**Background**
House installers need a metal consumer unit: a wall-mounted single-phase distribution board, supplied complete with its main switch, circuit breakers (MCBs), residual current protection and surge protection. It sits between the meter and the house circuits. One earth leak must not black out the whole house.

**Goals**
- Ten circuits, type B: three 6 A, two 16 A, five 32 A. Room for at least three more.
- Two groups, each with 30 mA type A protection that still works if the supply neutral is lost. Neither group draws over 70 A for long.
- Type 2 surge protection, renewable with its wires left in place.
- A lid that shuts with any handle on or off.
- Factory cost of 65 euros, devices included, at 50,000 units a year.

**Constraints**
- Supply: 230 V, 50 Hz, 100 A, through 25 mm² tails; 4 kV impulse.
- Circuit breakers to EN 60898, 6 kA. Every open pole has at least 4 mm of contact gap in total.
- Devices fit the EN 60715 35 mm rail and DIN 43880 outlines: 18 mm modules, 45 mm noses.
- At most 500 mm wide, 300 mm high and 135 mm deep, lid shut; at most 7.5 kg, for one fitter.
- Circuit cables up to 6 mm², through M20 and M32 glands from above or below, or from behind.
- Fitters press on terminal screws with up to 150 N and tighten the supply terminals to 2.5 N·m.
- IP2XC; IP4X on top. Indoors, -5 to 35 °C.
- The case must hold its shape beside a terminal glowing at 900 °C.

The maker is a switchgear firm with press, moulding, machining, coating, assembly and test shops. Its suppliers cover castings, extrusions, springs, turned and headed parts, ceramics, powder metal, rubber, windings, electronics and printed labels.

---

**What the row has to hold**

Ten breakers take ten modules, two residual current devices (RCDs) four, the surge protector one and the main switch two. With four spare ways the row is 21 modules, or 378 mm. The supply carries 230 V × 100 A = 23 kVA.

The ratings in the two groups add up to 102 A and 108 A, but the brief expects no more than 70 A for long. So far I rate each RCD at 80 A and rely on the circuits not all being loaded together.

**One row, with the wiring behind it**

Two rows would be narrower. Their 90 mm devices would take 180 of the 300 mm height and leave 120 mm for three wiring spaces. They also need a second rail and links between rows. One row fits the width and leaves about 100 mm between the devices and the neutral and earth bars above.

Putting the rail against the back would save 24.5 mm of depth, but the 16 mm² feeds are 7.6 mm thick and need a way across. I stand the rail's front 33 mm from the wall and run the live feeds behind it. The closed unit is 121 mm deep.

**A case that neither melts nor weighs too much**

Aluminium melts at 660 °C, so the case is DC01 steel. Base, cover and lid have about 0.41 m² of sheet, which weighs 3.2 kg at 1 mm. At 1.5 mm the unit would gain 1.6 kg, reach 7.9 kg and miss the limit.

The base is pierced and folded from coil, with spot-welded corner laps; a drawn tray 96 mm deep would need several draws. The cover has only an 8 mm skirt, so it is pressed. All three are powder-coated after welding.

Each round knockout hangs on three 2 mm tabs, so it has no line to turn about under a finger.

**Keeping the rail straight under a screwdriver**

The rail is screwed to supports 400 mm apart, and a third support stands between them. With 150 N in the middle of the longer 210 mm span, the moment is 150 × 210 / 4 = 7,900 N·mm. That gives about 110 MPa and 0.4 mm of sag. Without the third support the sag would be 2.7 mm.

**Sharing out 100 A**

Two 16 mm² feeds and the surge lead, side by side, need 4.6 + 4.6 + 2.8 = 12 mm in a clamp 11.4 mm wide. So a 3 mm copper busbar lies alone in the switch's lower live clamp. Its tongue carries 100 A / 21 mm² = 4.8 A/mm². The feeds are welded into sleeves on its flange, under a snap-on shroud.

Below the breakers, copper combs replace separate wires. A comb's most heavily loaded section is its 8 × 1.5 mm feed pin: 80 / 12 = 6.7 A/mm², over a short length. Each group has its own neutral bar. The neutral and earth bars are sawn, drilled and tapped brass, snapped into one polycarbonate carrier.

**A breaker made half a million times a year**

Ten per unit makes the breaker the main cost. All three ratings share the case, latch and arc chute; only coil, bimetal, braid and the 6 A heater with its wrap change. To serve the cost aim, the moving contact is the silver-plated copper arm itself, without a silver-alloy tip. The fixed side keeps its tip.

A solenoid answers short circuits. It needs about 570 ampere-turns, by estimate. With 27, 9.5 and 5.5 turns it acts at 21, 60 and 104 A, which is 3.2 to 3.8 times the rating and inside the type B band of 3 to 5. The 32 A coil clears the lower limit by only 8%, so samples must settle its turns and plunger spring. The bimetal answers overloads and is set by a screw on each finished breaker.

The arm's nose stands 1.3 mm above the pivot's level when open and the fixed tip 3.3 mm below it: a gap of 4.6 mm. Eleven steel plates split the arc into twelve. At roughly 25 V each they hold about 300 V, near the 325 V crest of the supply. Steatite walls stand beside the contacts, where the arc starts.

**Tripping on leakage alone**

An amplifier fed from the mains would be simple, but it dies with the neutral. Instead, a 1,200-turn winding on a nanocrystalline ring charges a small store, which releases a bought polarised relay. I estimate 0.2 s at 30 mA.

The relay's pin gives under 2 N, while the two-pole mechanism loads its link with up to 89 N by estimate. A hardened steel pawl takes that load on its own stud and passes about 13 N to the trip lever. The moving contacts here have silver-alloy tips.

**Switching the whole supply**

A single-break arm at 100 A would need a heavy flexible braid. Each main switch pole instead has a sprung copper bridge across two fixed bars. Its two gaps of 3.6 mm add up to 7.2 mm. The spring is compressed by 2.4 + 1.3 = 3.7 mm when on; at 8.2 N/mm that is 30 N, or about 15 N on each contact before play. The handle's crank rests 8 degrees past centre.

**A surge element that unplugs**

The varistor and gas tube sit in a cartridge with blades, and the wires stay in the base. An overheated varistor melts a solder joint; a spring then drops the flag from its windows and changes over a signal contact.

**Tools, materials and bought parts**

At these volumes device cases are moulded in flame-retardant PA6-GF30, with 1.2 mm main walls, 0.6° of draft and 0.4 mm root radii on the main ribs. Straps and arc plates are stamped from strip. Cage terminals are folded strip, with hardened C45 in the main switch. Screws, rivets, pins, clinch nuts, braids, the relay, surge elements and end stops are bought.

**Building it**

1. Join each device's current path, lay it in its case, close and rivet. Calibrate the breakers.
2. Press the rail nuts into the two end supports, weld all three supports into the base, coat it and press in the cover nuts.
3. Load the rail from the main switch end and screw it in.
4. Fit the feed busbar with its welded feeds, then the bars, links, combs and shield.
5. Hinge the lid to the cover, twist in the four blanks and fit the cover with two M5 screws.

**Check against the brief**

- Size: met, 438 × 261 × 121 mm against 500 × 300 × 135 mm.
- Mass: met by estimate, 6.3 kg with its wire against 7.5 kg.
- Circuits and spare ways: met, ten and four against ten and three.
- One earth leak: met by layout. Each RCD feeds five of the ten circuits, so the other five stay on.
- Group load: not shown yet. I rate each RCD at 80 A against 70 A, but a heat test has to prove it.
- Overload protection of the RCDs: missed. The device ratings alone do not prevent a longer overload of an RCD. Both RCDs must therefore be rated at 100 A, where the supply fuse guards them; their current paths, feeds, neutral links and combs have to be worked out and heat-tested for it, and may need more copper.
- Contact gap: met; 4.6 mm in breakers and RCDs, 7.2 mm in the switch, against 4 mm.
- Lid: met. It clears the main handle, the tallest, by about 2 mm. It does not stay up by itself, so one hand holds it.
- Rail and module fit: met; 35 × 7.5 mm rail, 17.8 mm of case per 18 mm module, 45 mm noses in a 46 mm window.
- Cable entry: met. Top and bottom each have nine M20 and two M32 knockouts, and the back has six oblong ones. Neutral and earth ways are 4.5 mm holes; a 6 mm² conductor is about 3.1 mm thick.
- Surge renewal: met, once the cover is off.
- Driver thrust: met for rail bending alone, 110 MPa against at least 140 MPa yield for DC01. A breaker's off-centre terminal adds a twist of 150 × 36 = 5,400 N·mm. The rail's combined stress and the bar carrier's bending have still to be worked out, then tested; the rail may need another support.
- Supply terminals: met for size; 25 mm² is 5.8 mm thick in its ferrule and the clamp opens to 8 mm. The 2.5 N·m is to be tested; it loads the cage to about 850 MPa against a yield of 1,100 MPa.
- 6 kA, type B tripping, type 2 surge duty, 4 kV, IP2XC, IP4X, the glowing terminal, type A leakage tripping with and without neutral, tripping at -5 °C, and the tipless arm's 4,000 operations to EN 60898: to be tested.
- Heat: to be tested at 35 °C. With 40 W over 0.24 m² of front and walls, at 7 W/m²K, I expect about 24 K of rise.
- Cost: not costed. Parts, labour and tooling must be priced against the 65 euros before release. Shared breaker parts, the tipless arm and combs serve it.

Besides the RCDs' overload, three weak points remain. An RCD's live contact is pressed with an estimated 11 N, while a 4.7 kA fault pushes back with about 10 N, so the margin is thin and it may lift. I count the RCD's short-circuit strength as missed. Both poles need stiffer contact springs, sized for the highest current that the supply fuse lets through and proved in short-circuit tests. They will load the link and pawl more, so the latch has to be reworked with them until the relay's pin still frees it with force to spare. The mechanisms' forces and travels still need samples. Changing one breaker means slackening and drawing its whole group's comb.

You will not find either of the two RCD changes in the model below yet. Both must be made and tested before the unit can be released.

design.py (build123d, millimetres) builds the pieces and their assembly, and ends with product, the parts list, where each made piece names the folder of its shop programs. Part 1 of 5:

FILE: design.py
"""Steel split-load consumer unit, 21 modules: main switch, surge protector, two RCDs and ten MCBs."""
import math
from collections import defaultdict, namedtuple

from build123d import *


# ---- Enclosure. Its pieces are drawn with X to the right, Y up and Z out from the wall.
SHEET, BEND_R = 1.0, 0.7
COVER_W, COVER_H, COVER_SKIRT, COVER_CORNER_R, COVER_EDGE_R = 438, 261, 8, 6, 3
BASE_W, BASE_H, BASE_D = 430, 254, 96
COVER_FACE = BASE_D + SHEET
MID_Z = COVER_H / 2
CORNER_LAP, LAP_GAP, CORNER_SLIT, RELIEF = 12, 0.1, 0.7, 1.5  # spot-welded corners
MODULE, WAYS, ROW_X, ROW_Z = 18, 21, -5.5, 90.5
WINDOW_W, WINDOW_H = WAYS * MODULE + 0.2, 46
COVER_SCREW_X, COVER_SCREW_Z, COVER_SCREW_L, COVER_HOLE = 201, 94.5, 12, 5.5
BADGE, BADGE_AT, BADGE_R, EMBOSS, EMBOSS_SLOPE = 32, (-173, 216.5), 1.5, 0.5, 45
TAB_REACH, TAB_Z, TAB_R, TAB_SPARE_Z, TAB_SPARE_D = 21, (56, 106), 4, 68, 4
CLINCH_HOLES, CLINCH_BODIES, CLINCH_H, CLINCH_SHANK = {4: 5.4, 5: 6.4}, {4: 7.9, 5: 8.7}, 2, 0.9  # self-clinching nuts, by thread
KNOCKOUT_STEP, KNOCKOUT_LANCE, KNOCKOUT_TAB, KNOCKOUT_TABS, REAR_KO_TAB_X = 0.5, 0.1, 2, (0, 120, 240), 28
SMALL_KO, SMALL_KO_PITCH, SMALL_KO_COUNT, SMALL_KO_OUT = 20.4, 30, 9, 26
LARGE_KO, LARGE_KO_X, LARGE_KO_OUT = 32.4, 167, 34
SIDE_KO_Z = 205
REAR_KO, REAR_KO_PITCH, REAR_KO_Z = (70, 35), 100, (205, 35)
FIXING_X, KEYHOLE_Z, FIXING_Z, FIXING_D, KEYHOLE_D = 164, 218, 17, 5.5, 11  # in line with the main neutral bar's fixing, where no wire leaves
TOP_SCREW_X, TOP_SCREW_OUT, M4_CLEAR = (-174, 7, 168), 62, 4.5

# ---- Lid. X runs from the hinge to the lip, Y out from the cover when shut, Z along the hinge.
HINGE_X, HINGE_Z, HINGE_OUT, HINGE_W = 196.5, 136.5, 2.7, 14
HINGE_PIN_D, KNUCKLE_BORE, KNUCKLE_W = 2.5, 2.6, 11.7
PRESS = 0.03  # of a ground pin in a reamed steel hole
LEAF_T, LEAF_L, LEAF_NECK, LEAF_CORNER_R, LEAF_DIP = 1.2, 6, 2.8, 2, 1
EAR_R, EAR_BEND_R, HINGE_WINGS = 2.5, 1, (8, 20)
LID_W, LID_RIM_W, LID_OPEN, LID_SPARE = 421, 427, 145, 14.5
LID_RISE, LID_KNEE, LID_R = 32, 8, (147, 62)  # headings at the hinge and between its two arcs; their radii
LID_EDGE, LID_CHEEK_DRAFT, LID_CHEEK_R, LID_FLANGE_R = 1.5, 3, 4, 1.5
LID_RIM = [(116.5, LID_RIM_W / 2), (117.5, 135), (119, 80), (122, 46), (127, 30), (131.5, 17), (133, 0)]
LIP_ROOT, LIP_RISE = 129.5, 35
LOCK_SLOT, LOCK_SLOT_X, LOCK_MARK, LOCK_MARK_X = (20, 3), 129, (10, 3), 122.5

# ---- Blanks
BLANK_T, BLANK_H, BLANK_WAIST, BLANK_FORK, BLANK_ROOT, BLANK_CORNER_R = 0.6, 58, (16, 40), 8.4, 20.5, 0.8
TONGUE_W, TONGUE_KNEE, TONGUE_SLOPE, TONGUE_FOOT, TONGUE_LIP = 7, 21.2, -55, 3.2, (1.8, -30)
TONGUE_BEND_R, TONGUE_TIP_R, TONGUE_GRIP, TONGUE_SET = 0.9, 1, 0.08, 3  # its foot is bent these degrees further than it sits
BLANK_TWIST, BLANK_HEEL = 40, (5, -BLANK_H / 2)  # it is twisted upright by this angle, about this point
BLANK_RIB, BLANK_RIB_PITCH, BLANK_RIB_H = (31, 2.6), 9.2, 0.6

# ---- Rail, EN 60715 top hat 35 x 7.5, and its supports
RAIL_W, RAIL_H, RAIL_TROUGH, RAIL_R, RAIL_L, RAIL_OUT = 35, 7.5, 27, 0.8, 416, 33
RAIL_SCREW_X, RAIL_SCREW_Z, RAIL_PROP_X, RAIL_SPARE_X = 200, 83, -10, (-185, -158, -104, -49)
SUPPORT_T, SUPPORT_W, SUPPORT_SPAN, SUPPORT_FOOT = 2, 18, 34, 15
SUPPORT_H = RAIL_OUT - RAIL_H - SHEET

# ---- Earth and neutral bars
BAR_H, BAR_D, BAR_Z, BAR_OUT, BAR_HOLE_OUT, BAR_END = 10, 14, 243, 70, 6, 1
# A station along a bar: its length, its hole and its screw's thread. The last two are holes from the front, for the screws that hold a bar.
STATIONS = {"way": (7, 4.5, 4), "link": (12, 7, 6), "main": (12, 8.5, 6), "fixing": (8, 3.8, None), "bond": (10, M4_CLEAR, None)}
BARS = {"earth": (-194, ["way", "way", "bond", *["way"] * 15, "link", "link"]), "first": (-29, [*["way"] * 9, "fixing", "link"]),  # left end, stations
        "second": (66, [*["way"] * 5, "fixing", "link"]), "main": (133, ["link", "way", "way", "fixing", "way", "link", "main"])}
LINK_SCREW_L, BAR_FIXING, BAR_FIXING_HEAD, BAR_BOSS, BAR_PILOT = 8, (3.5, 22), (6.6, 2.9), (7, 10), (2.9, 8.5)  # diameter and length
BAR_NAMES = {"earth": "Earth bar", "first": "First neutral bar", "second": "Second neutral bar", "main": "Main neutral bar"}
CARRIER_X, CARRIER_WALL, CARRIER_FLANGE, CARRIER_HOOD = (-198, 203), 2, 14, 14
CARRIER_SLOT, CARRIER_LEDGE, HOOK_T, HOOK_W, HOOK_BARB, HOOK_LEAD, HOOK_WINDOW = 4.4, (1.5, 3.5), 1.7, 6, 0.6, 2.4, 1.4
HOOK_ROOM, HOOK_ROOT_W, CARRIER_WINDOW = 0.3, 7, 2  # room between bar and barb; a hook's width at its root; the window under its barb
SHUT_OFF = 3  # the lean of an edge at which the halves of a mould shut on each other
BOND_T, BOND_W, BOND_R = 2, 12, 1.6
LOCK_WASHER = (4.3, 8, 0.5)  # DIN 6798 A, pressed flat

# ---- Modular devices, DIN 43880. X (u) runs out from the rail's face, Y (v) up from its middle, Z (w) across the pole.
HALF, WALL, DRAFT, FLOOR_R = 8.9, 1.2, 0.6, 0.4
SEAM, SNUG, PLAY, GLIDE, LOOSE = 0.02, 0.05, 0.1, 0.15, 0.2  # clearances a side, from a joint face to a free guide
ROOM, SUNK = HALF - WALL, WALL / 2  # a rib ends sunk in the wall that it meets
SHOULDER, FRONT, NOSE, BODY = 44, 66, 22.5, 45
FOOT, FOOT_HALF, HOOK_SLOT, HOOK_REACH = 5, 17.75, 1.3, 1.7  # DIN foot for the EN 60715 rail with its coat
HOOK_MOUTH = 1.7  # the slot flares, so that a device hooks on tilted by 15 degrees
RIVET_D, RIVET_HEAD, RIVET_SINK, RIVET_BOSS = 2, 3.5, 1.3, 3.1
CLIP_RIVET, HOOK_RIVET, CHIN_RIVET, SHOULDER_RIVET, CORNER_RIVET = (-0.6, -37), (3.1, 37), (50.5, -16.8), (38.3, 25.3), (40.3, 27)
CASE_RIVETS = {CLIP_RIVET: [], HOOK_RIVET: [], CHIN_RIVET: [(0, -5)]}  # place: the webs that tie its boss to the walls
BREAKER_RIVETS, RCD_RIVETS = {**CASE_RIVETS, SHOULDER_RIVET: [(5, 0)]}, {**CASE_RIVETS, CORNER_RIVET: []}
SPIGOTS, SPIGOT_R, SPIGOT_L, LEAD_IN = (HOOK_RIVET, CHIN_RIVET), 2, 5, 0.4  # they pilot an MCB's cover before it meets the pins
PIN_D, PIN_L, PIN_BOSS = 2, 16, 2.2
CLIP_W, CLIP_HEAD, CLIP_TRAVEL, CLIP_TAIL, CLIP_SPRING_U = 12, -22.7, 2.2, -50, -1.4
CLIP_T, CLIP_GRIP, CLIP_EYE, CLIP_CORE, CLIP_CORE_W = 1, (2.4, 4.6), (1.6, 7), (1.6, 3), 3.2
CLIP_BACK, CLIP_TIP, CLIP_LEAD = CLIP_T + GLIDE - FOOT, 1.7 - RAIL_W / 2, 2.1

# Coil springs: wire, outside diameter, fitted length, free length, active coils
MCB_SPRING = (0.6, 4, 13, 16.5, 10)
RCD_SPRING = (0.7, 5, 13, 16.4, 8)
BRIDGE_SPRING = (0.7, 4, 11, 13.4, 8)
SMALL_SPRING = (0.35, 2.6, 8.3, 11, 11)
PLUNGER_SPRING = (0.2, 2.7, 7, 19.5, 12)
RETURN_SPRING = (0.45, 4, 16, 20, 12)
FLAG_SPRING = (0.4, 3.2, 12, 23, 22)
SPRING_CUP, SEAT_LEAN = 3.5, 0.07  # depth of a cup; what a seat loses by its draft

# Lift terminals. A cage: sheet, inside width, inside depth, length, thread, inside radius
TERMINAL_V, CLAMP_U, MOUTH_U, POCKET_U, STRAP_END, BLIND_SEAT = 36, 19, 10.5, 7.5, 41.6, 0.7
CAGE_PLAY, DRIVER_D, SMALL_DRIVER_D, MOUTH_FLAT = 0.5, 6.4, 4.5, 4.4
CAGE = (1.5, 9, 10, 9, 5, 0.75)
WIDE_CAGE = (1.8, 11.4, 12.5, 9, 5, 2.7)
SMALL_CAGE = (0.8, 5.2, 7, 9, 3, 0.4)
POCKET_V = TERMINAL_V - CAGE[3] / 2 - WALL
PITCHES = {3: 0.5, 4: 0.7, 5: 0.8, 6: 1}
PAN_HEADS = {3: (5.6, 2.4), 4: (8, 3.1), 5: (9.5, 3.7)}  # ISO 7045
CLAMP_SCREW_L, SMALL_SCREW_L, BAR_SCREW_L, BAR_SCREW_HEAD = 12, 8, 10, (6.2, 2.5)  # a bar screw shuts its way to 0.25
CRIMPED = {6: 2.8, 16: 4.6, 25: 5.8}  # thickness of a ferrule in its clamp, by mm2

# Pin combs, 4 x 1.5 pins, and their shield
COMB_T, COMB_PIN, COMB_PIN_L, COMB_V, COMB_FRONT = 1.5, 4, 13.5, -46.4, 37
COMB_WAYS, COMB_FEED, PIN_CAP_WALL = (9, 5), 8, 1  # the ways of each group, the four spare ones among them
SHIELD_L, SHIELD_X, SHIELD_H, SHIELD_GRIP = 396, -8, 22, 0.3

# Feed busbar under the main switch, and the end stops on the rail
FEED_T, FEED_TONGUE, FEED_PIN, FEED_SHOULDER, FEED_V, FEED_FLANGE_U, FEED_W, FEED_WELDS = 3, 7, 5, -44.5, -54, 1, (-3.5, 20.5), (16, 6)
FEED_SLEEVE, FEED_SLEEVE_R, FEED_LAP, FEED_CABLE_D = 6, 1.1, 12, 7.6
FEED_SLEEVE_V = FEED_V - (FEED_T + FEED_SLEEVE) / 2
SHROUD_V, SHROUD_BARB_U = (FEED_SLEEVE_V - FEED_CABLE_D / 2 - SUNK, -48.5), FEED_FLANGE_U + 8  # its floor and its rim
SHROUD_SEAT = FEED_V + FEED_T / 2 + SNUG
END_STOP, END_STOP_CLAW, END_STOP_WELL, END_STOP_SCREW = (8, 44, 26), 4, (6, 9), (3, 25)

# Toggle and latch, alike in MCB and RCD, drawn off
HANDLE_AT, DRUM_R, DRUM_GAP, THROW, STEM_T = (62.5, -13), 7, 0.25, 90, 3.9
MCB_DRUM_W, MCB_GRIP_W, GRIP_AT, GRIP_R = 8.2, 16.8, (9.4, 11), 2
LOCK_NOTCH_AT, LOCK_NOTCH_R, LOCK_NOTCH_W = (6, -25), 1.1, 1.3  # reach and angle from the handle's pin; radius; depth
DRUM_CORES, SPRING_KEEPS = [(1.3, 4.3, angle) for angle in range(125, 326, 50)] + [(0.7, 5.2, 61)], (150, 300)  # radius, reach, angle; angles
PIVOT, LINK_LEG, LINK_W = (49, 0), 3.1, 4.9  # a link's straight leg, and where it starts to bend
LATCH_R, LATCH_SLOT, LATCH_SLOPE, RESET_GAP, STOP_SLACK = 10.5, 5, 151, 0.4, 0.3
CARRIER_W, LEVER_W, PADDLE_R, HUB_W = (2.2, 4.2), (4.3, 5.7), 1.3, -3
ARM_STOP, CROSSBARS, CROSSBAR_WEB = (-6.3, 5), ((-3, 6.3), (2, -7.6)), (2, 3)  # from the pivot
CARRIER_HEEL, HEEL_FLAT, OFF_STOP_L = (-10, 6), 2, 7.5
ARM_NOSE, ARM_NOSE_R, ARM_TOE, ARM_SEAT, ARM_GIVE = (-25.5, 5.5), 2.5, 1.7, (-5.5, -1), 31
ARM_BACK = ARM_NOSE[1] + ARM_NOSE_R
ARM_SHOULDER, ARM_NAPE, ARM_THROAT = ((-7.6, 4), (-8.6, 5.6)), -15, ((ARM_NOSE[0], 3.8), (-18.5, 2.8), (-13.2, 2.8), (-12, ARM_SEAT[1]))
ARM_TAIL, ARM_PIP_R, ARM_KEEP_V = 2.3, 0.85, (-3, 6)
CROSSBAR_R, CROSSBAR_PEG, CROSSBAR_BACK, CARRIER_SWING = 2.5, 2.6, 5.2, 17.5
HUB_R, EYE_R, STOP_R, PEG_PAD_R = 2.1, 2.2, 1, 1.6
LEVER_HUB_R, PROP_ROOT, PROP_FACE = 2.9, (-1.6, 1.2), (-14, 5)  # the prop's edges at the hub, and their angles at the link
THERMAL_ARM, LEVER_BRACE = (17.4, 45), ((-8, 0), (0, 1.2))  # the MCB's: reach and angle; the corners of the RCD's brace
# What differs between the two: height, crank, the link's length, wire and bend, the angle of the carrier's peg, the carrier's rim and eye,
# the trip lever's travel, the paddle's place and where its pin ends, the arm's pivot, its pin and its thickness,
# the contact spring and how deep it is let into the arm
Toggle = namedtuple("Toggle", "name lift crank link wire bend peg rim eye trip paddle paddle_end arm_at pin arm_t spring let_in")
MCB = Toggle("MCB", lift=0, crank=4.1, link=12.9, wire=1.2, bend=1.5, peg=-130, rim=2.4, eye=2.2,
             trip=13, paddle=(-15.8, 3), paddle_end=1.15, arm_at=(-10, 2.5), pin=(2, 5), arm_t=2, spring=MCB_SPRING, let_in=0)
RCD = Toggle("RCD", lift=12, crank=3.3, link=13.3, wire=1.8, bend=1.8, peg=-120, rim=2.8, eye=3.4,
             trip=11, paddle=(-17.5, -5.5), paddle_end=-1.2, arm_at=(-13, 2.5), pin=(3, 6), arm_t=3, spring=RCD_SPRING, let_in=2)
TORSION_WIRE, TORSION_R, TORSION_H, TORSION_LEG, TORSION_W = 0.3, 2.6, 1.6, 4.4, 5.85
TORSION_TURNS, TORSION_PRELOAD = 4.25, 60
PEG_R, PEG_AT, HANDLE_PEG = 0.7, 4.7, 80
TIP, TIP_T, TIP_AT = 4, 0.8, (23, -3.3)

# The MCB's trip solenoid stands on the lower terminal's wall and throws a moulded striker
COIL_U, YOKE_FOOT, PLUNGER_V, CRADLE_U = 33, -27, CAGE_PLAY - POCKET_V, 37.6
STROKE, STRIKER_D, STRIKER_L, STRIKER_HEAD, STRIKER_PRESS = 3, 2, 20, (4.6, 2), 0.1
CORE_DROP, CORE_LEAD, CORE_FLANGE, CORE_HEAD = 9.4, 0.25, (0.6, 1.2), (0.5, 0.4)  # flange and riveted head: ledge and height
# The diameters of the plunger and of the core's neck, the yoke's sheet, width, ends along u and top,
# what the core's rivet holds on top of it, and the striker's face at rest
Solenoid = namedtuple("Solenoid", "name d neck t width u top carries face")
MCB_SOLENOID = Solenoid("MCB", d=4.6, neck=3.4, t=1, width=9, u=(28.8, 39.8), top=-7.3, carries=1.2, face=-2.9)

# MCB current path and releases
STRAP_T, STRAP_W, LOAD_STRAP_W, RISER_U, RISER_V, RUNNER_T = MCB_SOLENOID.carries, 6, 7.5, 26.8, (-28.2, -16), 0.8
BIMETAL_U, BIMETAL_V, BIMETAL_T, BIMETAL_LAP, BIMETAL_BOW = (21.5, 60.5), 17.6, 1, 5, 3.2
HEATER_T, HEATER_W, HEATER_FOOT_U, HEATER_CLIP_U, HEATER_LIP, WRAP_U, WRAP_T = 0.4, 4, (21.5, 24), (47, 51), 2, (27, 52), 0.4
BRAID, HEAVY_BRAID, LIGHT_BRAID = (1.6, 3.4), (2.2, 4), (1, 2.4)  # thick and wide
BRAID_U, LIGHT_BRAID_U = (28, 53.5, 45.5), (28, 54.5, 47)  # on the arm, at the loop, on the bimetal
ADJUST_V, ADJUST_U, ADJUST_HEAD, ADJUST_NUT, ADJUST_L, ADJUST_RIB = 23, 11.6, (5.5, 3), (5.5, 2.4), 6, 1.6
LAP_U, LAP_V, LAP_W, SPRING_SCREEN_V = (1.2, 2.35), (-32, 18), 7.2, -4.9
RUNNER_END, RUNNER_KEEP_V, RUNNER_KEEP_W, RUNNER_RAMP_V, RUNNER_LAP = -25, (-9.5, -5), 2.2, (-3, 8), 3.5
HORN_FOOT_U, HORN_KNEE_U, HORN_NOSE_U, HORN_TAIL = (36.5, 27.7), 25.7, 16, (8.3, -45)
COIL_KNEE, COIL_FOOT, SLEEVE_D, SLEEVE_BORE = 0.4, 3, 5.9, 4.8
COILS = {16: (1.6, 9.5, 1.68), 32: (2.4, 5.5, 2.6)}  # amps: wire, turns, pitch; all trip near 570 ampere-turns, 3.2 to 3.8 x the rating
LIGHT_COIL = (1.06, 27, 2.4, 16.5)  # 6 A, in two layers: wire, turns, build, length
PLATES, PLATE_T, PLATE_PITCH, PLATE_L, PLATE_W, PLATE_TAB = 11, 1, 1.95, 13.4, 12.2, 4
CHUTE_AT, CHEEK_W, CHEEK_T, CHEEK_SLOT_R, VENT, VENT_U = (14.8, -18.3), 7, 1.5, 0.3, (2.4, 14), (1.5, 5)
GATE_GAP = 3  # in each long side of a chute's seat, for the vestige of the cheek's gate
LINER, LINER_T = ((4.8, -11), (25.2, -11), (25.2, -4), (28.5, 0), (28.5, 11.5), (17, 11.5), (4.8, 6.5)), 1.5
LINER_PEG_R, LINER_PEGS = 1.15, ((8, 3), (21.8, -6.7))  # behind the runner and inside the horn, out of the arc's way
LINER_BEDS_V, LINER_BED_END, ARC_SCREEN_U, ARC_SCREEN_V = (*(v for _, v in LINER_PEGS), 8), 24.5, (20, 27), 12.6

# RCD. Its toggle stands higher than the MCB's; the pole with the test button is deeper.
RCD_FRONT, RCD_DRUM_W = 70, 10.4
BUTTON, BUTTON_V, BUTTON_W, BUTTON_PROUD, BUTTON_TRAVEL = (13, 5.6), 15.3, -1, 1.8, 1.8
BUTTON_WAY = BUTTON[1] + 4 * PLAY
RCD_BROW, RCD_STRAP_T, RCD_STRAP_W, RCD_STRAP_V, RCD_STRAP_TOE = 1.5, 2, 7, 27.1, 27
RCD_BRAID, RCD_BRAID_U = (2, 12), (26.5, 36.3, 23)  # its end on the arm swings 3 clear of the arc plates
RCD_ARM_BACK, RCD_ARM_NOSE, RCD_ARM_CHIN, RCD_ARM_NAPE, RCD_ARM_BELLY = 7, (-28.7, -22), 2.5, -11, -15  # from the pivot
RCD_ARM_STEP = (-10.5, -8.5)  # from the arm's belly up to its spring's seat
MOVING_TIP = (5, 1.2, 6)  # long, thick, radius of its face
PRIMARY_D, PRIMARY_W, PRIMARY_END, PRIMARY_LAP, PRIMARY_COVER = 5, 4.2, -26, 6, 0.4
RING_AT, RING, WINDING_BUILD = (CLAMP_U - PRIMARY_D / 2, -8.5), (17, 27, 18), 1  # bore, outside, height
BARRIER_U, BARRIER_V, LEAD_WAY, LEAD_WAY_R = (9.5, 23.5, 36.5), (-29.5, 1.6, 12), (38, -25.5), 2
RCD_PLATES, RCD_CHUTE_AT = 5, (15, 13.7)  # the stack starts just over the contact plate, which is the arc's runner, and spans the gap
RCD_PLATE_V = TIP_AT[1] + RCD.lift - TIP_T - RCD_STRAP_T
RCD_PLATE_U, RCD_PLATE_BED_U, STRAP_PEG_R, GATE_U, SADDLE_W = (CLAMP_U - PRIMARY_D - 1, 28.5), (21.6, 26), 0.9, 37, 2
TAG_T, TAG_W, PLATE_TAG_U, PLATE_TAG_W, STRAP_TAG_FOOT, STRAP_TAG_L = 0.3, 2, (26.3, 33), 1.5, 4, 7
# Its latch is a steel pawl on the carrier. From the link's leg to the pawl's pin: reach and angle; from that pin to the trip lever's ledge
PAWL_REACH, PAWL_TAIL, PAWL_T, PAWL_R, PAWL_TIP, PAWL_BITE, PAWL_FOLD = (3.8, 68), 8.2, 1, 2.15, 1.5, 0.5, 54
PAWL_STUD, RESET_PEG, RESET_PEG_R = (8, 3.5, 1.3), (4, -9), 1.2  # the stud's length and head; from the pivot
# Sealed polarised relay, and the rocker between it and the trip lever
RELAY, RELAY_AT, RELAY_W, RELAY_STROKE, RELAY_PIN, RELAY_PIN_AT = (15, 15, 12), (38.5, -13.6), -1, 2.4, (2, 7), (33.4, -5)
RELAY_LEG_D, RELAY_LEG_L, SENSE_LEADS = 0.6, 8.5, (12.6, -3.5, 7.2)
RESET_AT, RESET_HUB_W, RESET_ARM, RESET_LUG, HAMMER_W, HAMMER_V = (51, -5), 8, (2, 4), (-2.2, 3.8, -2.6, 2.2), 2.6, 0.8
RESET_LEAF_T, RESET_LEAF_W, RESET_LEAF_ROOT, RESET_LEAF_V, RESET_LEAF_SET = 0.25, 6, (3, -1), (2.8, 12), 8  # from the rocker's pin; degrees
TRIP_BOARD = ((32, -20.8), (46.8, -20.8), (46.8, -13.2), (54, -13.2), (54, -2), (32, -2))
TRIP_BOARD_W, BOARD_PEGS, BOARD_PEG_D, BOARD_POST_R = 2.6, ((35, -3.8), (52.2, -3.7), (45, -19)), 1.5, 1.4
TRIP_PADS, TRIP_DRILL = {"J1": [(34.2, -15.1), (34.2, -17.7)], "K1": [(44.3, -8.2), (44.3, -13.2)]}, 0.8
TEST_LEAF_U, TEST_LEAF_T, TEST_LEAF_V, TEST_LEAF_SET, TEST_LEAF_KINK, RESISTOR_V = 62.5, 0.6, (-14, 18), 0.4, 0.9, -6
TEST_LEAF_W, TEST_LEAF_SEAT, TEST_LEAF_SLOT, TEST_CONTACT_V, TEST_GAP, BUTTON_STOP_V = 5, (3.6, 7), 1.2, 10, 0.7, (1.3, 6.4)
BUTTON_LEG, BUTTON_LEG_W, BUTTON_LEG_END, BUTTON_GUIDE_U = (1.8, 2.4), 5.5, -5, 58.5
RESISTOR, RESISTOR_U, RESISTOR_LEAD_D, RESISTOR_TURN_U, RESISTOR_SADDLE, RESISTOR_SADDLE_U = (4, 11), 43, 0.8, 58, 4, 55.2

# Main switch: a double-break bridge in each pole
SWITCH_V, TWIN_V, TWIN_SCREWS = (-43, 49), 37, (-5, 5)
ROCKER_AT = (HANDLE_AT[0], HANDLE_AT[1] + RCD.lift)
ROCKER_R, ROCKER_W, SWITCH_THROW, GRIP_BAR, GRIP_TIP_T, GRIP_TIP_R = 9.7, 14.6, 75, (13.5, 20.5), 3.6, 1
ROCKER_WALL, ROCKER_HEEL, CRANK_WEB, CRANK_EYE, SPINDLE_D, SPINDLE_L = 1.7, 3.5, 1.4, 2.2, 3, 34
SWITCH_RIVETS = {**CASE_RIVETS, (CHIN_RIVET[0], -CHIN_RIVET[1]): [(0, 5)]}
SWITCH_CRANK, OVER_CENTRE, SWITCH_GAP, SWITCH_TIPS = 6.1, 8, 3.6, 8
BUS_T, BUS_W, BRIDGE_L, BRIDGE_W, SLIDER_T, SLIDER_W, SLIDER_HEEL = 2.5, 11, 21, 8, 4.4, 11.4, 1.8
SLIDER_TRAVEL, SLIDER_SHOULDER, SLIDER_GUIDE_U, RETURN_CUP, BUS_NOSE, SWITCH_PLATES = SWITCH_GAP + 1.4, 42, (31, 50), 7, 3, 4
BRIDGE_U, BRIDGE_GUIDE = CLAMP_U + BUS_T + 2 * TIP_T + SWITCH_GAP, (BRIDGE_L + WALL) / 2 + 2 * PLAY
SWITCH_CHUTES = [(BRIDGE_U, ROCKER_AT[1] + end * (BRIDGE_GUIDE + (WALL + PLATE_L) / 2 + PLAY)) for end in (-1, 1)]

# Surge protector
SPD_WINDOW, SPD_WINDOW_V, SPD_WINDOW_W = (5.4, 4), 17.3, 3.3
SPD_BODY, BAY_U, BAY_HALF, SPD_PAIR, SPD_CLAMP_U, LEAD_HOLE = 42.5, 18, 22.7, 4.15, 22, (4.8, 5.5, 0.9)
PRY_TAB = (4, 5.5, 2)  # wide, high, thick
SPD_RIVETS = {CLIP_RIVET: [], (-1.2, 37): [(-3.2, 0)], **{(37.5, end * 26.9): [(0, -3.5), (0, 3.5)] for end in (1, -1)}}
SOCKET_T, SOCKET_W, SOCKET_U, BLADE_V, BLADE_T, BLADE_W, BLADE_U = 0.8, 4.8, 6, 15, 1, 3.5, (8, 34)
BLADE_R, BLADE_FLANGE, BLADE_FLANGE_U = 0.8, 4.5, BAY_U + WALL + 0.15
GAS_TUBE, GAS_TUBE_U, VARISTOR, VARISTOR_AT = (12, 3.4), 27.5, (33, 4), (38.5, -3.5)
VARISTOR_TAB_U, VARISTOR_TAB_W, VARISTOR_TAB_T = (26, 32), (0.3, 3.3), 0.6
BLADE_OUT = GAS_TUBE[1] / 2 + BLADE_T + BLADE_R + BLADE_W / 2
FUSE_T, FUSE_W, FUSE_V, FUSE_JOINT, FUSE_TIP_U, FUSE_SET = 0.3, 8, -12.5, (51, 55), 59.7, 10
FLAG_U, FLAG_TRAVEL, FLAG_SPRING_AT = FRONT - 2 * WALL - 0.2, 7, (60.2, -11)
FLAG_FOOT, FLAG_CAM_V, FLAG_GUIDE_V, FLAG_SPRING_BED_V = 5, (-1.2, -1, 1, 2.6), -9, (-1.8, -5, -8.2)  # the cam's corners are from the signal rod
FLAG_TOP = SPD_WINDOW_V + SPD_WINDOW[1] / 2 + 0.5

# Its remote-signal contact, a changeover on a board in the base
ROD_D, ROD_V, ROD_COLLAR = 2, 4, 3.4
BOARD_U, BOARD_T, BOARD_W, BOARD_V = 3, 1, 2 * (ROOM - FLOOR_R), (-4.7, 41.1)
MICRO, MICRO_PITCH, MICRO_DRILL, CROPPED = (5.8, 12.8, 6.5), 5.08, 1.5, 1.8
MICRO_OFFSET, MICRO_PLUNGER, MICRO_PRESSED, MICRO_TRAVEL = 1.5, (1.6, 2.1), 6.7, 0.7
HEADER, HEADER_PITCH, HEADER_DRILL, HEADER_MOUTH = (12.8, 9.2, 7.25), 3.81, 1.2, 8
PLUG, PLUG_NOSE, PLUG_LATCH_R, PLUG_LATCH_W = (12.2, 10, 11), (11.4, 6, 5.4), 0.5, 5
BOARD_FACE, MICRO_V, HEADER_V = BOARD_U + BOARD_T, ROD_V - MICRO_OFFSET, SPD_BODY - HEADER_MOUTH

# The row from the left, by way number
BLANK_WAYS = range(4)
MCB_WAYS = {4: 6, 5: 16, 6: 16, 7: 32, 8: 32, 11: 6, 12: 6, 13: 32, 14: 32, 15: 32}  # way: amps
RCD_WAYS, SPD_WAY, SWITCH_WAY = (9, 16), 18, 19


# ---------------------------------------------------------------- Sketches and features
def polar(radius, angle, about=(0, 0)):
    return about[0] + radius * math.cos(math.radians(angle)), about[1] + radius * math.sin(math.radians(angle))


def plus(a, b):
    return a[0] + b[0], a[1] + b[1]


def heading(a, b):
    return math.degrees(math.atan2(b[1] - a[1], b[0] - a[0]))


def corner_angle(a, b, opposite):
    return math.degrees(math.acos((a * a + b * b - opposite * opposite) / (2 * a * b)))


LATCH_AT = polar(LATCH_R, 0, PIVOT)
CRANK_OFF = {kind: heading(HANDLE_AT, LATCH_AT) - corner_angle(kind.crank, math.dist(HANDLE_AT, LATCH_AT), kind.link) for kind in (MCB, RCD)}
PAWL_AT = polar(*PAWL_REACH, (LATCH_R, 0))
LEDGE_R = math.sqrt(math.hypot(*PAWL_AT) ** 2 - PAWL_TAIL**2)
LEDGE_ANGLE = heading((0, 0), PAWL_AT) - heading((0, 0), (LEDGE_R, PAWL_TAIL))
PEG_LEAD = math.degrees(math.asin((TORSION_R + TORSION_WIRE / 2 + PEG_R) / PEG_AT))
PEG_SPAN = 90 + 2 * PEG_LEAD
SWITCH_CRANK_OFF = 180 + OVER_CENTRE - SWITCH_THROW
SWITCH_CRANK_AT = polar(SWITCH_CRANK, SWITCH_CRANK_OFF, ROCKER_AT)
SLIDER_PIN = (SWITCH_CRANK_AT[0] - math.sqrt(RCD.link**2 - (SWITCH_CRANK_AT[1] - ROCKER_AT[1]) ** 2), ROCKER_AT[1])


def outline(*points, r=0):
    area = sum(a[0] * b[1] - b[0] * a[1] for a, b in zip(points, points[1:] + points[:1]))
    with BuildSketch() as sketch:
        Polygon(*(points if area > 0 else points[::-1]), align=None)
        if r:
            fillet(sketch.vertices(), r)
    return sketch.sketch


def rect(x0, x1, y0, y1, r=0):
    return outline((x0, y0), (x1, y0), (x1, y1), (x0, y1), r=r)


def centred(width, height, at=(0, 0), r=0):
    return rect(at[0] - width / 2, at[0] + width / 2, at[1] - height / 2, at[1] + height / 2, r)


def disc(radius, at=(0, 0)):
    with BuildSketch() as sketch:
        with Locations(at):
            Circle(radius)
    return sketch.sketch


def slot(a, b, radius):
    with BuildSketch() as sketch:
        with Locations(((a[0] + b[0]) / 2, (a[1] + b[1]) / 2)):
            SlotCenterToCenter(math.dist(a, b), 2 * radius, rotation=heading(a, b))
    return sketch.sketch


def strip(points, t, r=None):
    """The section of a strip of thickness t, bent along a middle line with the inside radius r."""
    ways = [heading(a, b) for a, b in zip(points, points[1:])]
    left, right, bends = [], [], []
    for point, before, after in zip(points, ways[:1] + ways, ways + ways[-1:]):
        turn = (after - before + 180) % 360 - 180
        for edge, side in ((left, 1), (right, -1)):
            edge.append(polar(t / 2 / math.cos(math.radians(turn / 2)), before + turn / 2 + 90 * side, point))
            if turn:
                bends.append((edge[-1], (r or t) + t * (turn * side < 0)))
    with BuildSketch() as sketch:
        Polygon(*right, *left[::-1], align=None)
        for corner, radius in bends:
            fillet(sketch.vertices().sort_by_distance((*corner, 0))[0], radius)
    return sketch.sketch


def prisms(sketches, start, end, draft, on):
    plane, way = on.offset(start), on.z_dir * math.copysign(1, end - start)
    solids = []
    for sketch in sketches if isinstance(sketches, list) else [sketches]:
        for face in sketch.faces():
            prism = Solid.extrude(plane * face, way * abs(end - start))
            walls = [wall for wall in prism.faces() if draft and abs(wall.normal_at().dot(way)) < 0.01]
            solids.append(prism.draft(walls, Plane(plane.origin, z_dir=way), draft) if draft else prism)
    return solids


def pad(sketches, start, end, draft=0, on=Plane.XY, mode=Mode.ADD):
    """Extrudes one sketch or several from start to end along a plane's normal; with draft they narrow toward the end."""
    add(prisms(sketches, start, end, draft, on), mode=mode)


def cut(sketches, start, end, draft=0, on=Plane.XY):
    pad(sketches, start, end, draft, on, Mode.SUBTRACT)


def pad_both(sketches, width, draft=0, on=Plane.XY, mode=Mode.ADD):
    """Extrudes to both sides of the plane, which in a moulding is the parting."""
    spans = ((0, width / 2), (0, -width / 2)) if draft else ((-width / 2, width / 2),)
    add([solid for start, end in spans for solid in prisms(sketches, start, end, draft, on)], mode=mode)


ALONG_X = Plane.YZ  # sketches in (Y, Z)
ALONG_Y = Plane.ZX  # sketches in (Z, X)


# ---------------------------------------------------------------- Enclosure
def wall_knockouts():
    """Place along the wall, distance from the back and diameter of each knockout in the top and the bottom."""
    small = [((k - (SMALL_KO_COUNT - 1) / 2) * SMALL_KO_PITCH, SMALL_KO_OUT, SMALL_KO) for k in range(SMALL_KO_COUNT)]
    return small + [(side * LARGE_KO_X, LARGE_KO_OUT, LARGE_KO) for side in (-1, 1)]


def knockout(size, at, outside, way, on):
    """A slug that is lanced through and pushed half a sheet inward. It hangs on three tabs (an oblong one on four), so that it has no line to turn about.
    Each tab shears at 250 N: a punch and hammer open it, a finger doesn't."""
    if isinstance(size, tuple):
        hole, slug = (centred(size[0] - gap, size[1] - gap, at) for gap in (0, 2 * KNOCKOUT_LANCE))
        tabs = [centred(KNOCKOUT_TAB, 2 * size[1], plus(at, (side * REAR_KO_TAB_X, 0))) for side in (-1, 1)]
    else:
        hole, slug = (disc(size / 2 - gap, at) for gap in (0, KNOCKOUT_LANCE))
        tabs = [slot(at, polar(size, angle, at), KNOCKOUT_TAB / 2) for angle in KNOCKOUT_TABS]
    inside, lance = outside + way * SHEET, hole - slug - tabs
    return (prisms(hole, inside, inside + way * KNOCKOUT_STEP, 0, on), prisms(hole, outside, outside + way * KNOCKOUT_STEP, 0, on),
            prisms(lance, outside, inside + way * KNOCKOUT_STEP, 0, on))


def make_base():
    x, y, t, bend = BASE_W / 2, BASE_H / 2, SHEET, BEND_R + SHEET
    lap_y = y - t - LAP_GAP
    side_y = lap_y - bend
    tab_low, tab_high = (z - MID_Z for z in TAB_Z)
    with BuildPart() as base:
        pad_both(strip([(t / 2 - y, BASE_D), (t / 2 - y, t / 2), (y - t / 2, t / 2), (y - t / 2, BASE_D)], t, BEND_R), BASE_W - 2 * t, on=ALONG_X)
        # Close corners for IP4X: the long bends run up to the side walls, and their reliefs stop a 1 mm wire
        cut([rect(side * (x - bend - t / 2), side * x, -side_y - CORNER_SLIT, side_y + CORNER_SLIT) for side in (-1, 1)], 0, t)
        pad_both(strip([(BASE_D, t / 2 - x), (t / 2, t / 2 - x), (t / 2, x - t / 2), (BASE_D, x - t / 2)], t, BEND_R), 2 * side_y, on=ALONG_Y)
        for side in (-1, 1):
            wall, tip = side * (x - t / 2), side * (x - TAB_REACH)
            # Corner laps, spot-welded to the top and the bottom
            for end in (-1, 1):
                lap = [(wall, end * (side_y - t)), (wall, end * (lap_y - t / 2)), (side * (x - CORNER_LAP), end * (lap_y - t / 2))]
                pad(strip(lap, t, BEND_R), bend, BASE_D - bend)
            # Cover tab, notched for the driver that reaches the rail screw
            cut(rect(side * (x - t), side * x, tab_low - RELIEF, tab_high + RELIEF), BASE_D - bend - t, BASE_D)
            pad(strip([(BASE_D - 2 * bend, wall), (BASE_D - t / 2, wall), (BASE_D - t / 2, side * (x - 2 * TAB_R))], t, BEND_R),
                tab_low, tab_high, on=ALONG_Y)
            pad(rect(tip, side * (x - bend - t), tab_low, tab_high, TAB_R), BASE_D - t, BASE_D)
            cut(disc(CLINCH_HOLES[5] / 2, (side * COVER_SCREW_X, COVER_SCREW_Z - MID_Z)), BASE_D - t, BASE_D)
            cut(disc(TAB_SPARE_D / 2, (side * COVER_SCREW_X, TAB_SPARE_Z - MID_Z)), BASE_D - t, BASE_D)
            cut(slot((side * RAIL_SCREW_X, RAIL_SCREW_Z - MID_Z), (tip, RAIL_SCREW_Z - MID_Z), TAB_R), BASE_D - t, BASE_D)
            # Keyhole and lower fixing hole
            keyhole = (side * FIXING_X, KEYHOLE_Z - MID_Z)
            cut(disc(KEYHOLE_D / 2, keyhole) + slot(keyhole, plus(keyhole, (0, KEYHOLE_D)), FIXING_D / 2), 0, t)
            cut(disc(FIXING_D / 2, (side * FIXING_X, FIXING_Z - MID_Z)), 0, t)
        cut([disc(M4_CLEAR / 2, (TOP_SCREW_OUT, at)) for at in TOP_SCREW_X], y - t, y, on=ALONG_Y)
        # Knockouts for M20 and M32 glands
        entries = [knockout(d, (out, at), end * y, -end, ALONG_Y) for at, out, d in wall_knockouts() for end in (-1, 1)]
        # Side and rear entries
        entries += [knockout(LARGE_KO, (SIDE_KO_Z - MID_Z, LARGE_KO_OUT), side * x, -side, ALONG_X) for side in (-1, 1)]
        entries += [knockout(REAR_KO, (k * REAR_KO_PITCH, z - MID_Z), 0, 1, Plane.XY) for z in REAR_KO_Z for k in (-1, 0, 1)]
        for feature, mode in zip(zip(*entries), (Mode.ADD, Mode.SUBTRACT, Mode.SUBTRACT)):
            add([solid for solids in feature for solid in solids], mode=mode)
    return base.part


def cover_form(inset):
    """The solid that the cover's outside (inset 0) or inside (inset SHEET) encloses; the face is at Z = 0."""
    with BuildPart() as form:
        pad(centred(COVER_W - 2 * inset, COVER_H - 2 * inset, r=COVER_CORNER_R - inset), -COVER_SKIRT, -inset)
        fillet(form.edges().group_by(Axis.Z)[-1], COVER_EDGE_R - inset)
        grown = inset * math.tan(math.radians(EMBOSS_SLOPE / 2))
        label_seat = centred(BADGE + 2 * grown, BADGE + 2 * grown, plus(BADGE_AT, (0, -MID_Z)), BADGE_R + grown)
        cut(label_seat, -inset, -inset - EMBOSS, EMBOSS_SLOPE)
    return form.part


def cover_window():
    """DIN 43880 window for 45 mm noses."""
    return centred(WINDOW_W, WINDOW_H, (ROW_X, ROW_Z - MID_Z), r=0.5)


def hinge_slots():
    ear = SHEET + EAR_BEND_R
    return [centred(ear + 0.3, 2 * EAR_R + 0.3, (side * HINGE_X + end * (HINGE_W - ear) / 2, HINGE_Z - MID_Z)) for side in (-1, 1) for end in (-1, 1)]


def make_cover():
    with BuildPart() as cover:
        add(cover_form(0))
        add(cover_form(SHEET), mode=Mode.SUBTRACT)
        cut([cover_window(), *hinge_slots(), *[disc(COVER_HOLE / 2, (side * COVER_SCREW_X, COVER_SCREW_Z - MID_Z)) for side in (-1, 1)]], -SHEET, 0)
    return cover.part


def lid_form(inset):
    """The solid under the lid's outside (inset 0) or inside (inset SHEET), before its rim is trimmed."""
    first = polar(LID_R[0] - SHEET + KNUCKLE_BORE / 2, LID_RISE - 90)
    second = polar(LID_R[0] - LID_R[1], LID_KNEE + 90, first)
    flange, floor = SHEET - HINGE_OUT - inset, -HINGE_OUT - 20
    cheek = LID_W / 2 - inset
    lean = math.tan(math.radians(LID_CHEEK_DRAFT))
    with BuildPart() as form:
        with BuildSketch():
            with BuildLine():
                top = CenterArc(first, LID_R[0] - inset, LID_KNEE + 90, LID_RISE - LID_KNEE + 6)
                belly = CenterArc(second, LID_R[1] - inset, 28, LID_KNEE + 62)
                Polyline(top @ 1, ((top @ 1).X, floor), ((belly @ 0).X, floor), belly @ 0)
            make_face()
        extrude(amount=LID_W, both=True)
        cheeks = [(y, side * (cheek - (y + HINGE_OUT) * lean)) for y, side in ((floor, -1), (40, -1), (40, 1), (floor, 1))]
        pad(outline(*cheeks), -30, 150, on=ALONG_X, mode=Mode.INTERSECT)
        fillet([edge for edge in form.edges() if edge.geom_type != GeomType.LINE], LID_CHEEK_R - inset)
        lip = polar(15, LIP_RISE, (LIP_ROOT + inset * math.tan(math.radians(LIP_RISE / 2)), flange))
        with BuildSketch() as bed:
            Polygon((-25, floor), (lip[0], floor), lip, polar(-15, LIP_RISE, lip), (-25, flange), align=None)
            fillet(bed.vertices().sort_by_distance((LIP_ROOT, flange, 0))[0], LID_FLANGE_R + inset)
        extrude(amount=LID_W / 2 + 15, both=True)
        flat = form.faces().filter_by(Plane.XZ).sort_by(Axis.Y)[-1]
        fillet(flat.inner_wires()[0].edges(), LID_FLANGE_R + inset)
        grown = (SHEET - inset) * math.tan(math.radians(EMBOSS_SLOPE / 2))
        padlock_seat = centred(*(size + 2 * grown for size in LOCK_MARK), (0, LOCK_MARK_X), 1 + grown)
        pad(padlock_seat, flange, flange + EMBOSS, EMBOSS_SLOPE, on=ALONG_Y)
    return form.part


def lid_outline():
    """The trimmed rim seen from the front, in (Z, X)."""
    with BuildSketch() as sketch:
        with BuildLine():
            rim = Spline(*[(z, x) for x, z in LID_RIM], *[(-z, x) for x, z in LID_RIM[-2::-1]])
            Polyline(rim @ 1, (-LID_W / 2 - 0.5, LID_EDGE), (LID_W / 2 + 0.5, LID_EDGE), rim @ 0)
        make_face()
        fillet(sketch.vertices(), 2)
    return sketch.sketch


def lock_slot():
    return centred(*LOCK_SLOT, (0, LOCK_SLOT_X), r=0.5)


def make_lid():
    with BuildPart() as lid:
        add(lid_form(0))
        add(lid_form(SHEET), mode=Mode.SUBTRACT)
        pad(lid_outline(), -10, 30, on=ALONG_Y, mode=Mode.INTERSECT)
        for side in (-1, 1):
            cut(centred(HINGE_W + 0.6, 2 * EAR_R + 0.6, (side * HINGE_X, 0)), -10, 10, on=ALONG_Y)
        cut(lock_slot(), -10, 10, on=ALONG_Y)
    return lid.part


def make_hinge_leaf():
    """A knuckle curled round the pin; its flat is projection-welded inside the lid."""
    bore = KNUCKLE_BORE / 2
    with BuildPart() as leaf:
        curl = disc(bore + LEAF_T) - disc(bore) - rect(0, 3, -3, 0)
        pad_both(curl + rect(0, LEAF_NECK, -bore - LEAF_T, -bore), KNUCKLE_W)
        pad_both(rect(LEAF_NECK, LEAF_L, -bore - LEAF_T, -bore), HINGE_W)
        fillet(leaf.edges().filter_by(Axis.Y).group_by(Axis.X)[-1], LEAF_CORNER_R)
    return leaf.part


def make_hinge_bracket():
    """Welded behind the cover; its ears stand through it. The pin lies on the X axis."""
    ear, back = (HINGE_W - SHEET) / 2, -HINGE_OUT - 1.5 * SHEET
    with BuildPart() as bracket:
        pad_both(strip([(0, -ear), (back, -ear), (back, ear), (0, ear)], SHEET, EAR_BEND_R), 2 * EAR_R, on=ALONG_Y)
        for side in (-1, 1):
            pad(disc(EAR_R), side * (HINGE_W / 2 - SHEET), side * HINGE_W / 2, on=ALONG_X)
        pad(centred(*HINGE_WINGS, r=1), back - SHEET / 2, back + SHEET / 2)  # weld wings
        cut(disc((HINGE_PIN_D - PRESS) / 2), -HINGE_W, HINGE_W, on=ALONG_X)
    return bracket.part


TONGUE_HEEL = polar((TONGUE_GRIP - SHEET - BLANK_T) / math.sin(math.radians(TONGUE_SLOPE)), TONGUE_SLOPE, (TONGUE_KNEE, BLANK_T / 2))
TONGUE_TOE = plus(TONGUE_HEEL, (TONGUE_FOOT, 0))
TONGUE = [(BLANK_ROOT, BLANK_T / 2), (TONGUE_KNEE, BLANK_T / 2), TONGUE_HEEL, TONGUE_TOE, polar(*TONGUE_LIP, TONGUE_TOE)]


def make_blank():
    """A twist fit. Its forks lie on the cover's face, Z = 0; at each end a sprung tongue with a flared lip turns in behind the window's edge."""
    t, edge = BLANK_T, WINDOW_H / 2
    waist_x, waist_y = (size / 2 for size in BLANK_WAIST)
    with BuildPart() as blank:
        with BuildSketch() as plate:
            Rectangle(2 * HALF, BLANK_H)
            for side in (-1, 1):
                add(outline((side * HALF, -edge), (side * HALF, edge), (side * waist_x, waist_y), (side * waist_x, -waist_y)), mode=Mode.SUBTRACT)
                add(rect(-BLANK_FORK / 2, BLANK_FORK / 2, side * BLANK_ROOT, side * BLANK_H), mode=Mode.SUBTRACT)
            fillet([v for v in plate.vertices() if abs(v.Y) > edge + 1], BLANK_CORNER_R)
        extrude(amount=t)
        for side in (-1, 1):
            tongue = [(side * y, z) for y, z in TONGUE]
            pad_both(strip(tongue, t, TONGUE_BEND_R), TONGUE_W, on=ALONG_X)
            fillet(blank.faces().sort_by_distance((0, *tongue[-1]))[0].edges().sort_by(SortBy.LENGTH)[:2], TONGUE_TIP_R)
            rib = (side * BLANK_RIB_PITCH / 2, 0)
            pad(centred(*BLANK_RIB[::-1], rib, r=2 * t), 0, -BLANK_RIB_H, EMBOSS_SLOPE)
            cut(centred(*BLANK_RIB[::-1], rib, r=2 * t), t, t - BLANK_RIB_H, EMBOSS_SLOPE)
    return blank.part


def make_rail():
    """EN 60715 top hat 35 x 7.5; the lips' front face is at Z = 0."""
    lip, web, back = -SHEET / 2, (RAIL_TROUGH - SHEET) / 2, SHEET / 2 - RAIL_H
    with BuildPart() as rail:
        pad_both(strip([(-RAIL_W / 2, lip), (-web, lip), (-web, back), (web, back), (web, lip), (RAIL_W / 2, lip)], SHEET, RAIL_R),
                 RAIL_L, on=ALONG_X)
        for side in (-1, 1):
            cut(disc(M4_CLEAR / 2, (side * RAIL_SCREW_X, RAIL_SCREW_Z - ROW_Z)), -RAIL_H, SHEET - RAIL_H)
        cut([disc(M4_CLEAR / 2, (x, 0)) for x in RAIL_SPARE_X], -RAIL_H, SHEET - RAIL_H)  # spare fixing holes
    return rail.part


SUPPORT_SIDE = [(SUPPORT_SPAN / 2, SUPPORT_H - SUPPORT_T / 2), (SUPPORT_SPAN / 2, SUPPORT_T / 2), (SUPPORT_SPAN / 2 + SUPPORT_FOOT, SUPPORT_T / 2)]

SUPPORT = [*((-y, z) for y, z in SUPPORT_SIDE[::-1]), *SUPPORT_SIDE], SUPPORT_T, SUPPORT_W, SUPPORT_T


def make_rail_support():
    line, t, width, radius = SUPPORT
    with BuildPart() as support:
        pad_both(strip(line, t, radius), width, on=ALONG_X)
        cut(disc(CLINCH_HOLES[4] / 2, (0, RAIL_SCREW_Z - ROW_Z)), SUPPORT_H - t, SUPPORT_H)
    return support.part


def bar_stations(name):
    """Place from the bar's left end, hole and thread of each station."""
    sizes = [STATIONS[kind] for kind in BARS[name][1]]
    return [(BAR_END + sum(size[0] for size in sizes[:k]) + length / 2, d, thread) for k, (length, d, thread) in enumerate(sizes)]


def bar_ways(name):
    return [station for station in bar_stations(name) if station[2]]


def bar_fixing(name):
    return next(station[:2] for station in bar_stations(name) if not station[2])


def bar_length(name):
    return 2 * BAR_END + sum(STATIONS[kind][0] for kind in BARS[name][1])


def terminal_bar(name):
    held_at, held_d = bar_fixing(name)
    with BuildPart() as bar:
        pad(rect(0, bar_length(name), -BAR_H / 2, BAR_H / 2), 0, BAR_D)
        cut([disc(d / 2, (BAR_HOLE_OUT, x)) for x, d, _ in bar_ways(name)], -BAR_H, BAR_H, on=ALONG_Y)
        cut([disc(thread / 2, (x, 0)) for x, _, thread in bar_ways(name)], BAR_HOLE_OUT, BAR_D)  # M4 and M6
        cut(disc(held_d / 2, (held_at, 0)), 0, BAR_D)
    return bar.part


def make_earth_bar():
    return terminal_bar("earth")


def make_first_neutral_bar():
    return terminal_bar("first")


def make_second_neutral_bar():
    return terminal_bar("second")


def make_main_neutral_bar():
    return terminal_bar("main")


BAR_ROOF = MID_Z + BASE_H / 2 - SHEET - BAR_Z  # from the bars' middle up to the base's top wall
BOND_STRAP = [(0.2 - BAR_H / 2, -BOND_T / 2), (BAR_ROOF - BOND_T / 2, -BOND_T / 2), (BAR_ROOF - BOND_T / 2, -CARRIER_FLANGE)], BOND_T, BOND_W, BOND_R


def bar_ends():
    """Each end of each bar, and the way that leads off it."""
    return [end for name, (left, _) in BARS.items() for end in ((left, -1), (left + bar_length(name), 1))]


def neutral_fixings():
    return [left + bar_fixing(name)[0] for name, (left, _) in BARS.items() if name != "earth"]


def make_bar_carrier():
    """The bars lie on Z = 0 between ledges and snap under a tapered hook at each end; each neutral bar is screwed into a blind boss beside its links.
    The rear flange takes a screwdriver's thrust to the top wall."""
    t, screw_z, r, half = CARRIER_WALL, TOP_SCREW_OUT - BAR_OUT, CARRIER_SLOT / 2, HOOK_ROOT_W / 2
    catch, tip = BAR_D + HOOK_ROOM, BAR_D + HOOK_ROOM + HOOK_LEAD
    hook = [(0, HOOK_T), (0, 0), (catch, GLIDE), (catch, -HOOK_BARB), (catch + t / 4, -HOOK_BARB), (tip, t / 2 - HOOK_BARB), (tip, HOOK_T - LOOSE)]
    with BuildPart() as carrier:
        pad_both([outline(*[(z, end + way * x) for z, x in hook]) for end, way in bar_ends()], HOOK_ROOT_W, on=ALONG_Y)
        pad(rect(*CARRIER_X, -half, half), 0, tip, SHUT_OFF, mode=Mode.INTERSECT)
        pad(rect(*CARRIER_X, -BAR_H / 2 - t, BAR_ROOF), -t, 0)
        pad(rect(*CARRIER_X, BAR_ROOF - t, BAR_ROOF), 0, CARRIER_HOOD, DRAFT)
        pad(rect(TOP_SCREW_X[0] + BOND_W, CARRIER_X[1], BAR_ROOF - t, BAR_ROOF), -t, -CARRIER_FLANGE, DRAFT)
        fillet([edge for edge in carrier.edges().filter_by(Axis.X) if abs(edge.center().Y - BAR_ROOF + t) < 0.01], t / 2)
        for x in TOP_SCREW_X[1:]:
            mouth = outline((screw_z, x - r), (screw_z, x + r), (-CARRIER_FLANGE, x + r + LOOSE), (-CARRIER_FLANGE, x - r - LOOSE))
            cut(disc(r, (screw_z, x)) + mouth, 0, BAR_ROOF, on=ALONG_Y)
        for name, (left, _) in BARS.items():
            for side, high in zip((-1, 1), CARRIER_LEDGE):
                pad(rect(left + t, left + bar_length(name) - t, side * (BAR_H / 2 + SEAM), side * (BAR_H / 2 + t)), 0, high, DRAFT)
        pad([disc(BAR_BOSS[0] / 2, (x, 0)) for x in neutral_fixings()], -t, -BAR_BOSS[1], DRAFT)
        cut([disc(BAR_PILOT[0] / 2, (x, 0)) for x in neutral_fixings()], 0, -BAR_PILOT[1], DRAFT)
        for end, way in bar_ends():
            fillet(carrier.edges().sort_by_distance((end + way * HOOK_T, 0, 0))[0], HOOK_T / 2)
            cut(rect(end, end - way * CARRIER_WINDOW, -half, half), -t, 0)
        cut(centred(BOND_W + 2 * LOOSE, 2 * BAR_ROOF, (TOP_SCREW_X[0], BAR_ROOF - BAR_H / 2)), -t, 0)
    return carrier.part


def make_bonding_strap():
    """Ties the earth bar to bare steel under the top wall."""
    line, t, width, radius = BOND_STRAP
    with BuildPart() as strap:
        pad_both(strip(line, t, radius), width, on=ALONG_X)
        cut(disc(M4_CLEAR / 2), -t, 0)
        cut(disc(M4_CLEAR / 2, (TOP_SCREW_OUT - BAR_OUT, 0)), BAR_ROOF - t, BAR_ROOF, on=ALONG_Y)
    return strap.part


def comb_busbar(ways):
    """Pin comb, 4 x 1.5, in device coordinates. The first pin, on Z = 0, takes the whole group's current from the RCD, and is twice as wide."""
    u, v = CLAMP_U - COMB_T / 2, COMB_V - COMB_T / 2
    with BuildPart() as bar:
        pad(rect(CLAMP_U + 2 * COMB_T, COMB_FRONT, COMB_V - COMB_T, COMB_V), -(COMB_FEED + COMB_PIN) / 2, ways * MODULE + COMB_PIN)
        for k, width in enumerate([COMB_FEED] + [COMB_PIN] * ways):
            pad(strip([(u, COMB_V + COMB_PIN_L), (u, v), (COMB_FRONT, v)], COMB_T), k * MODULE - width / 2, k * MODULE + width / 2)
    return bar.part
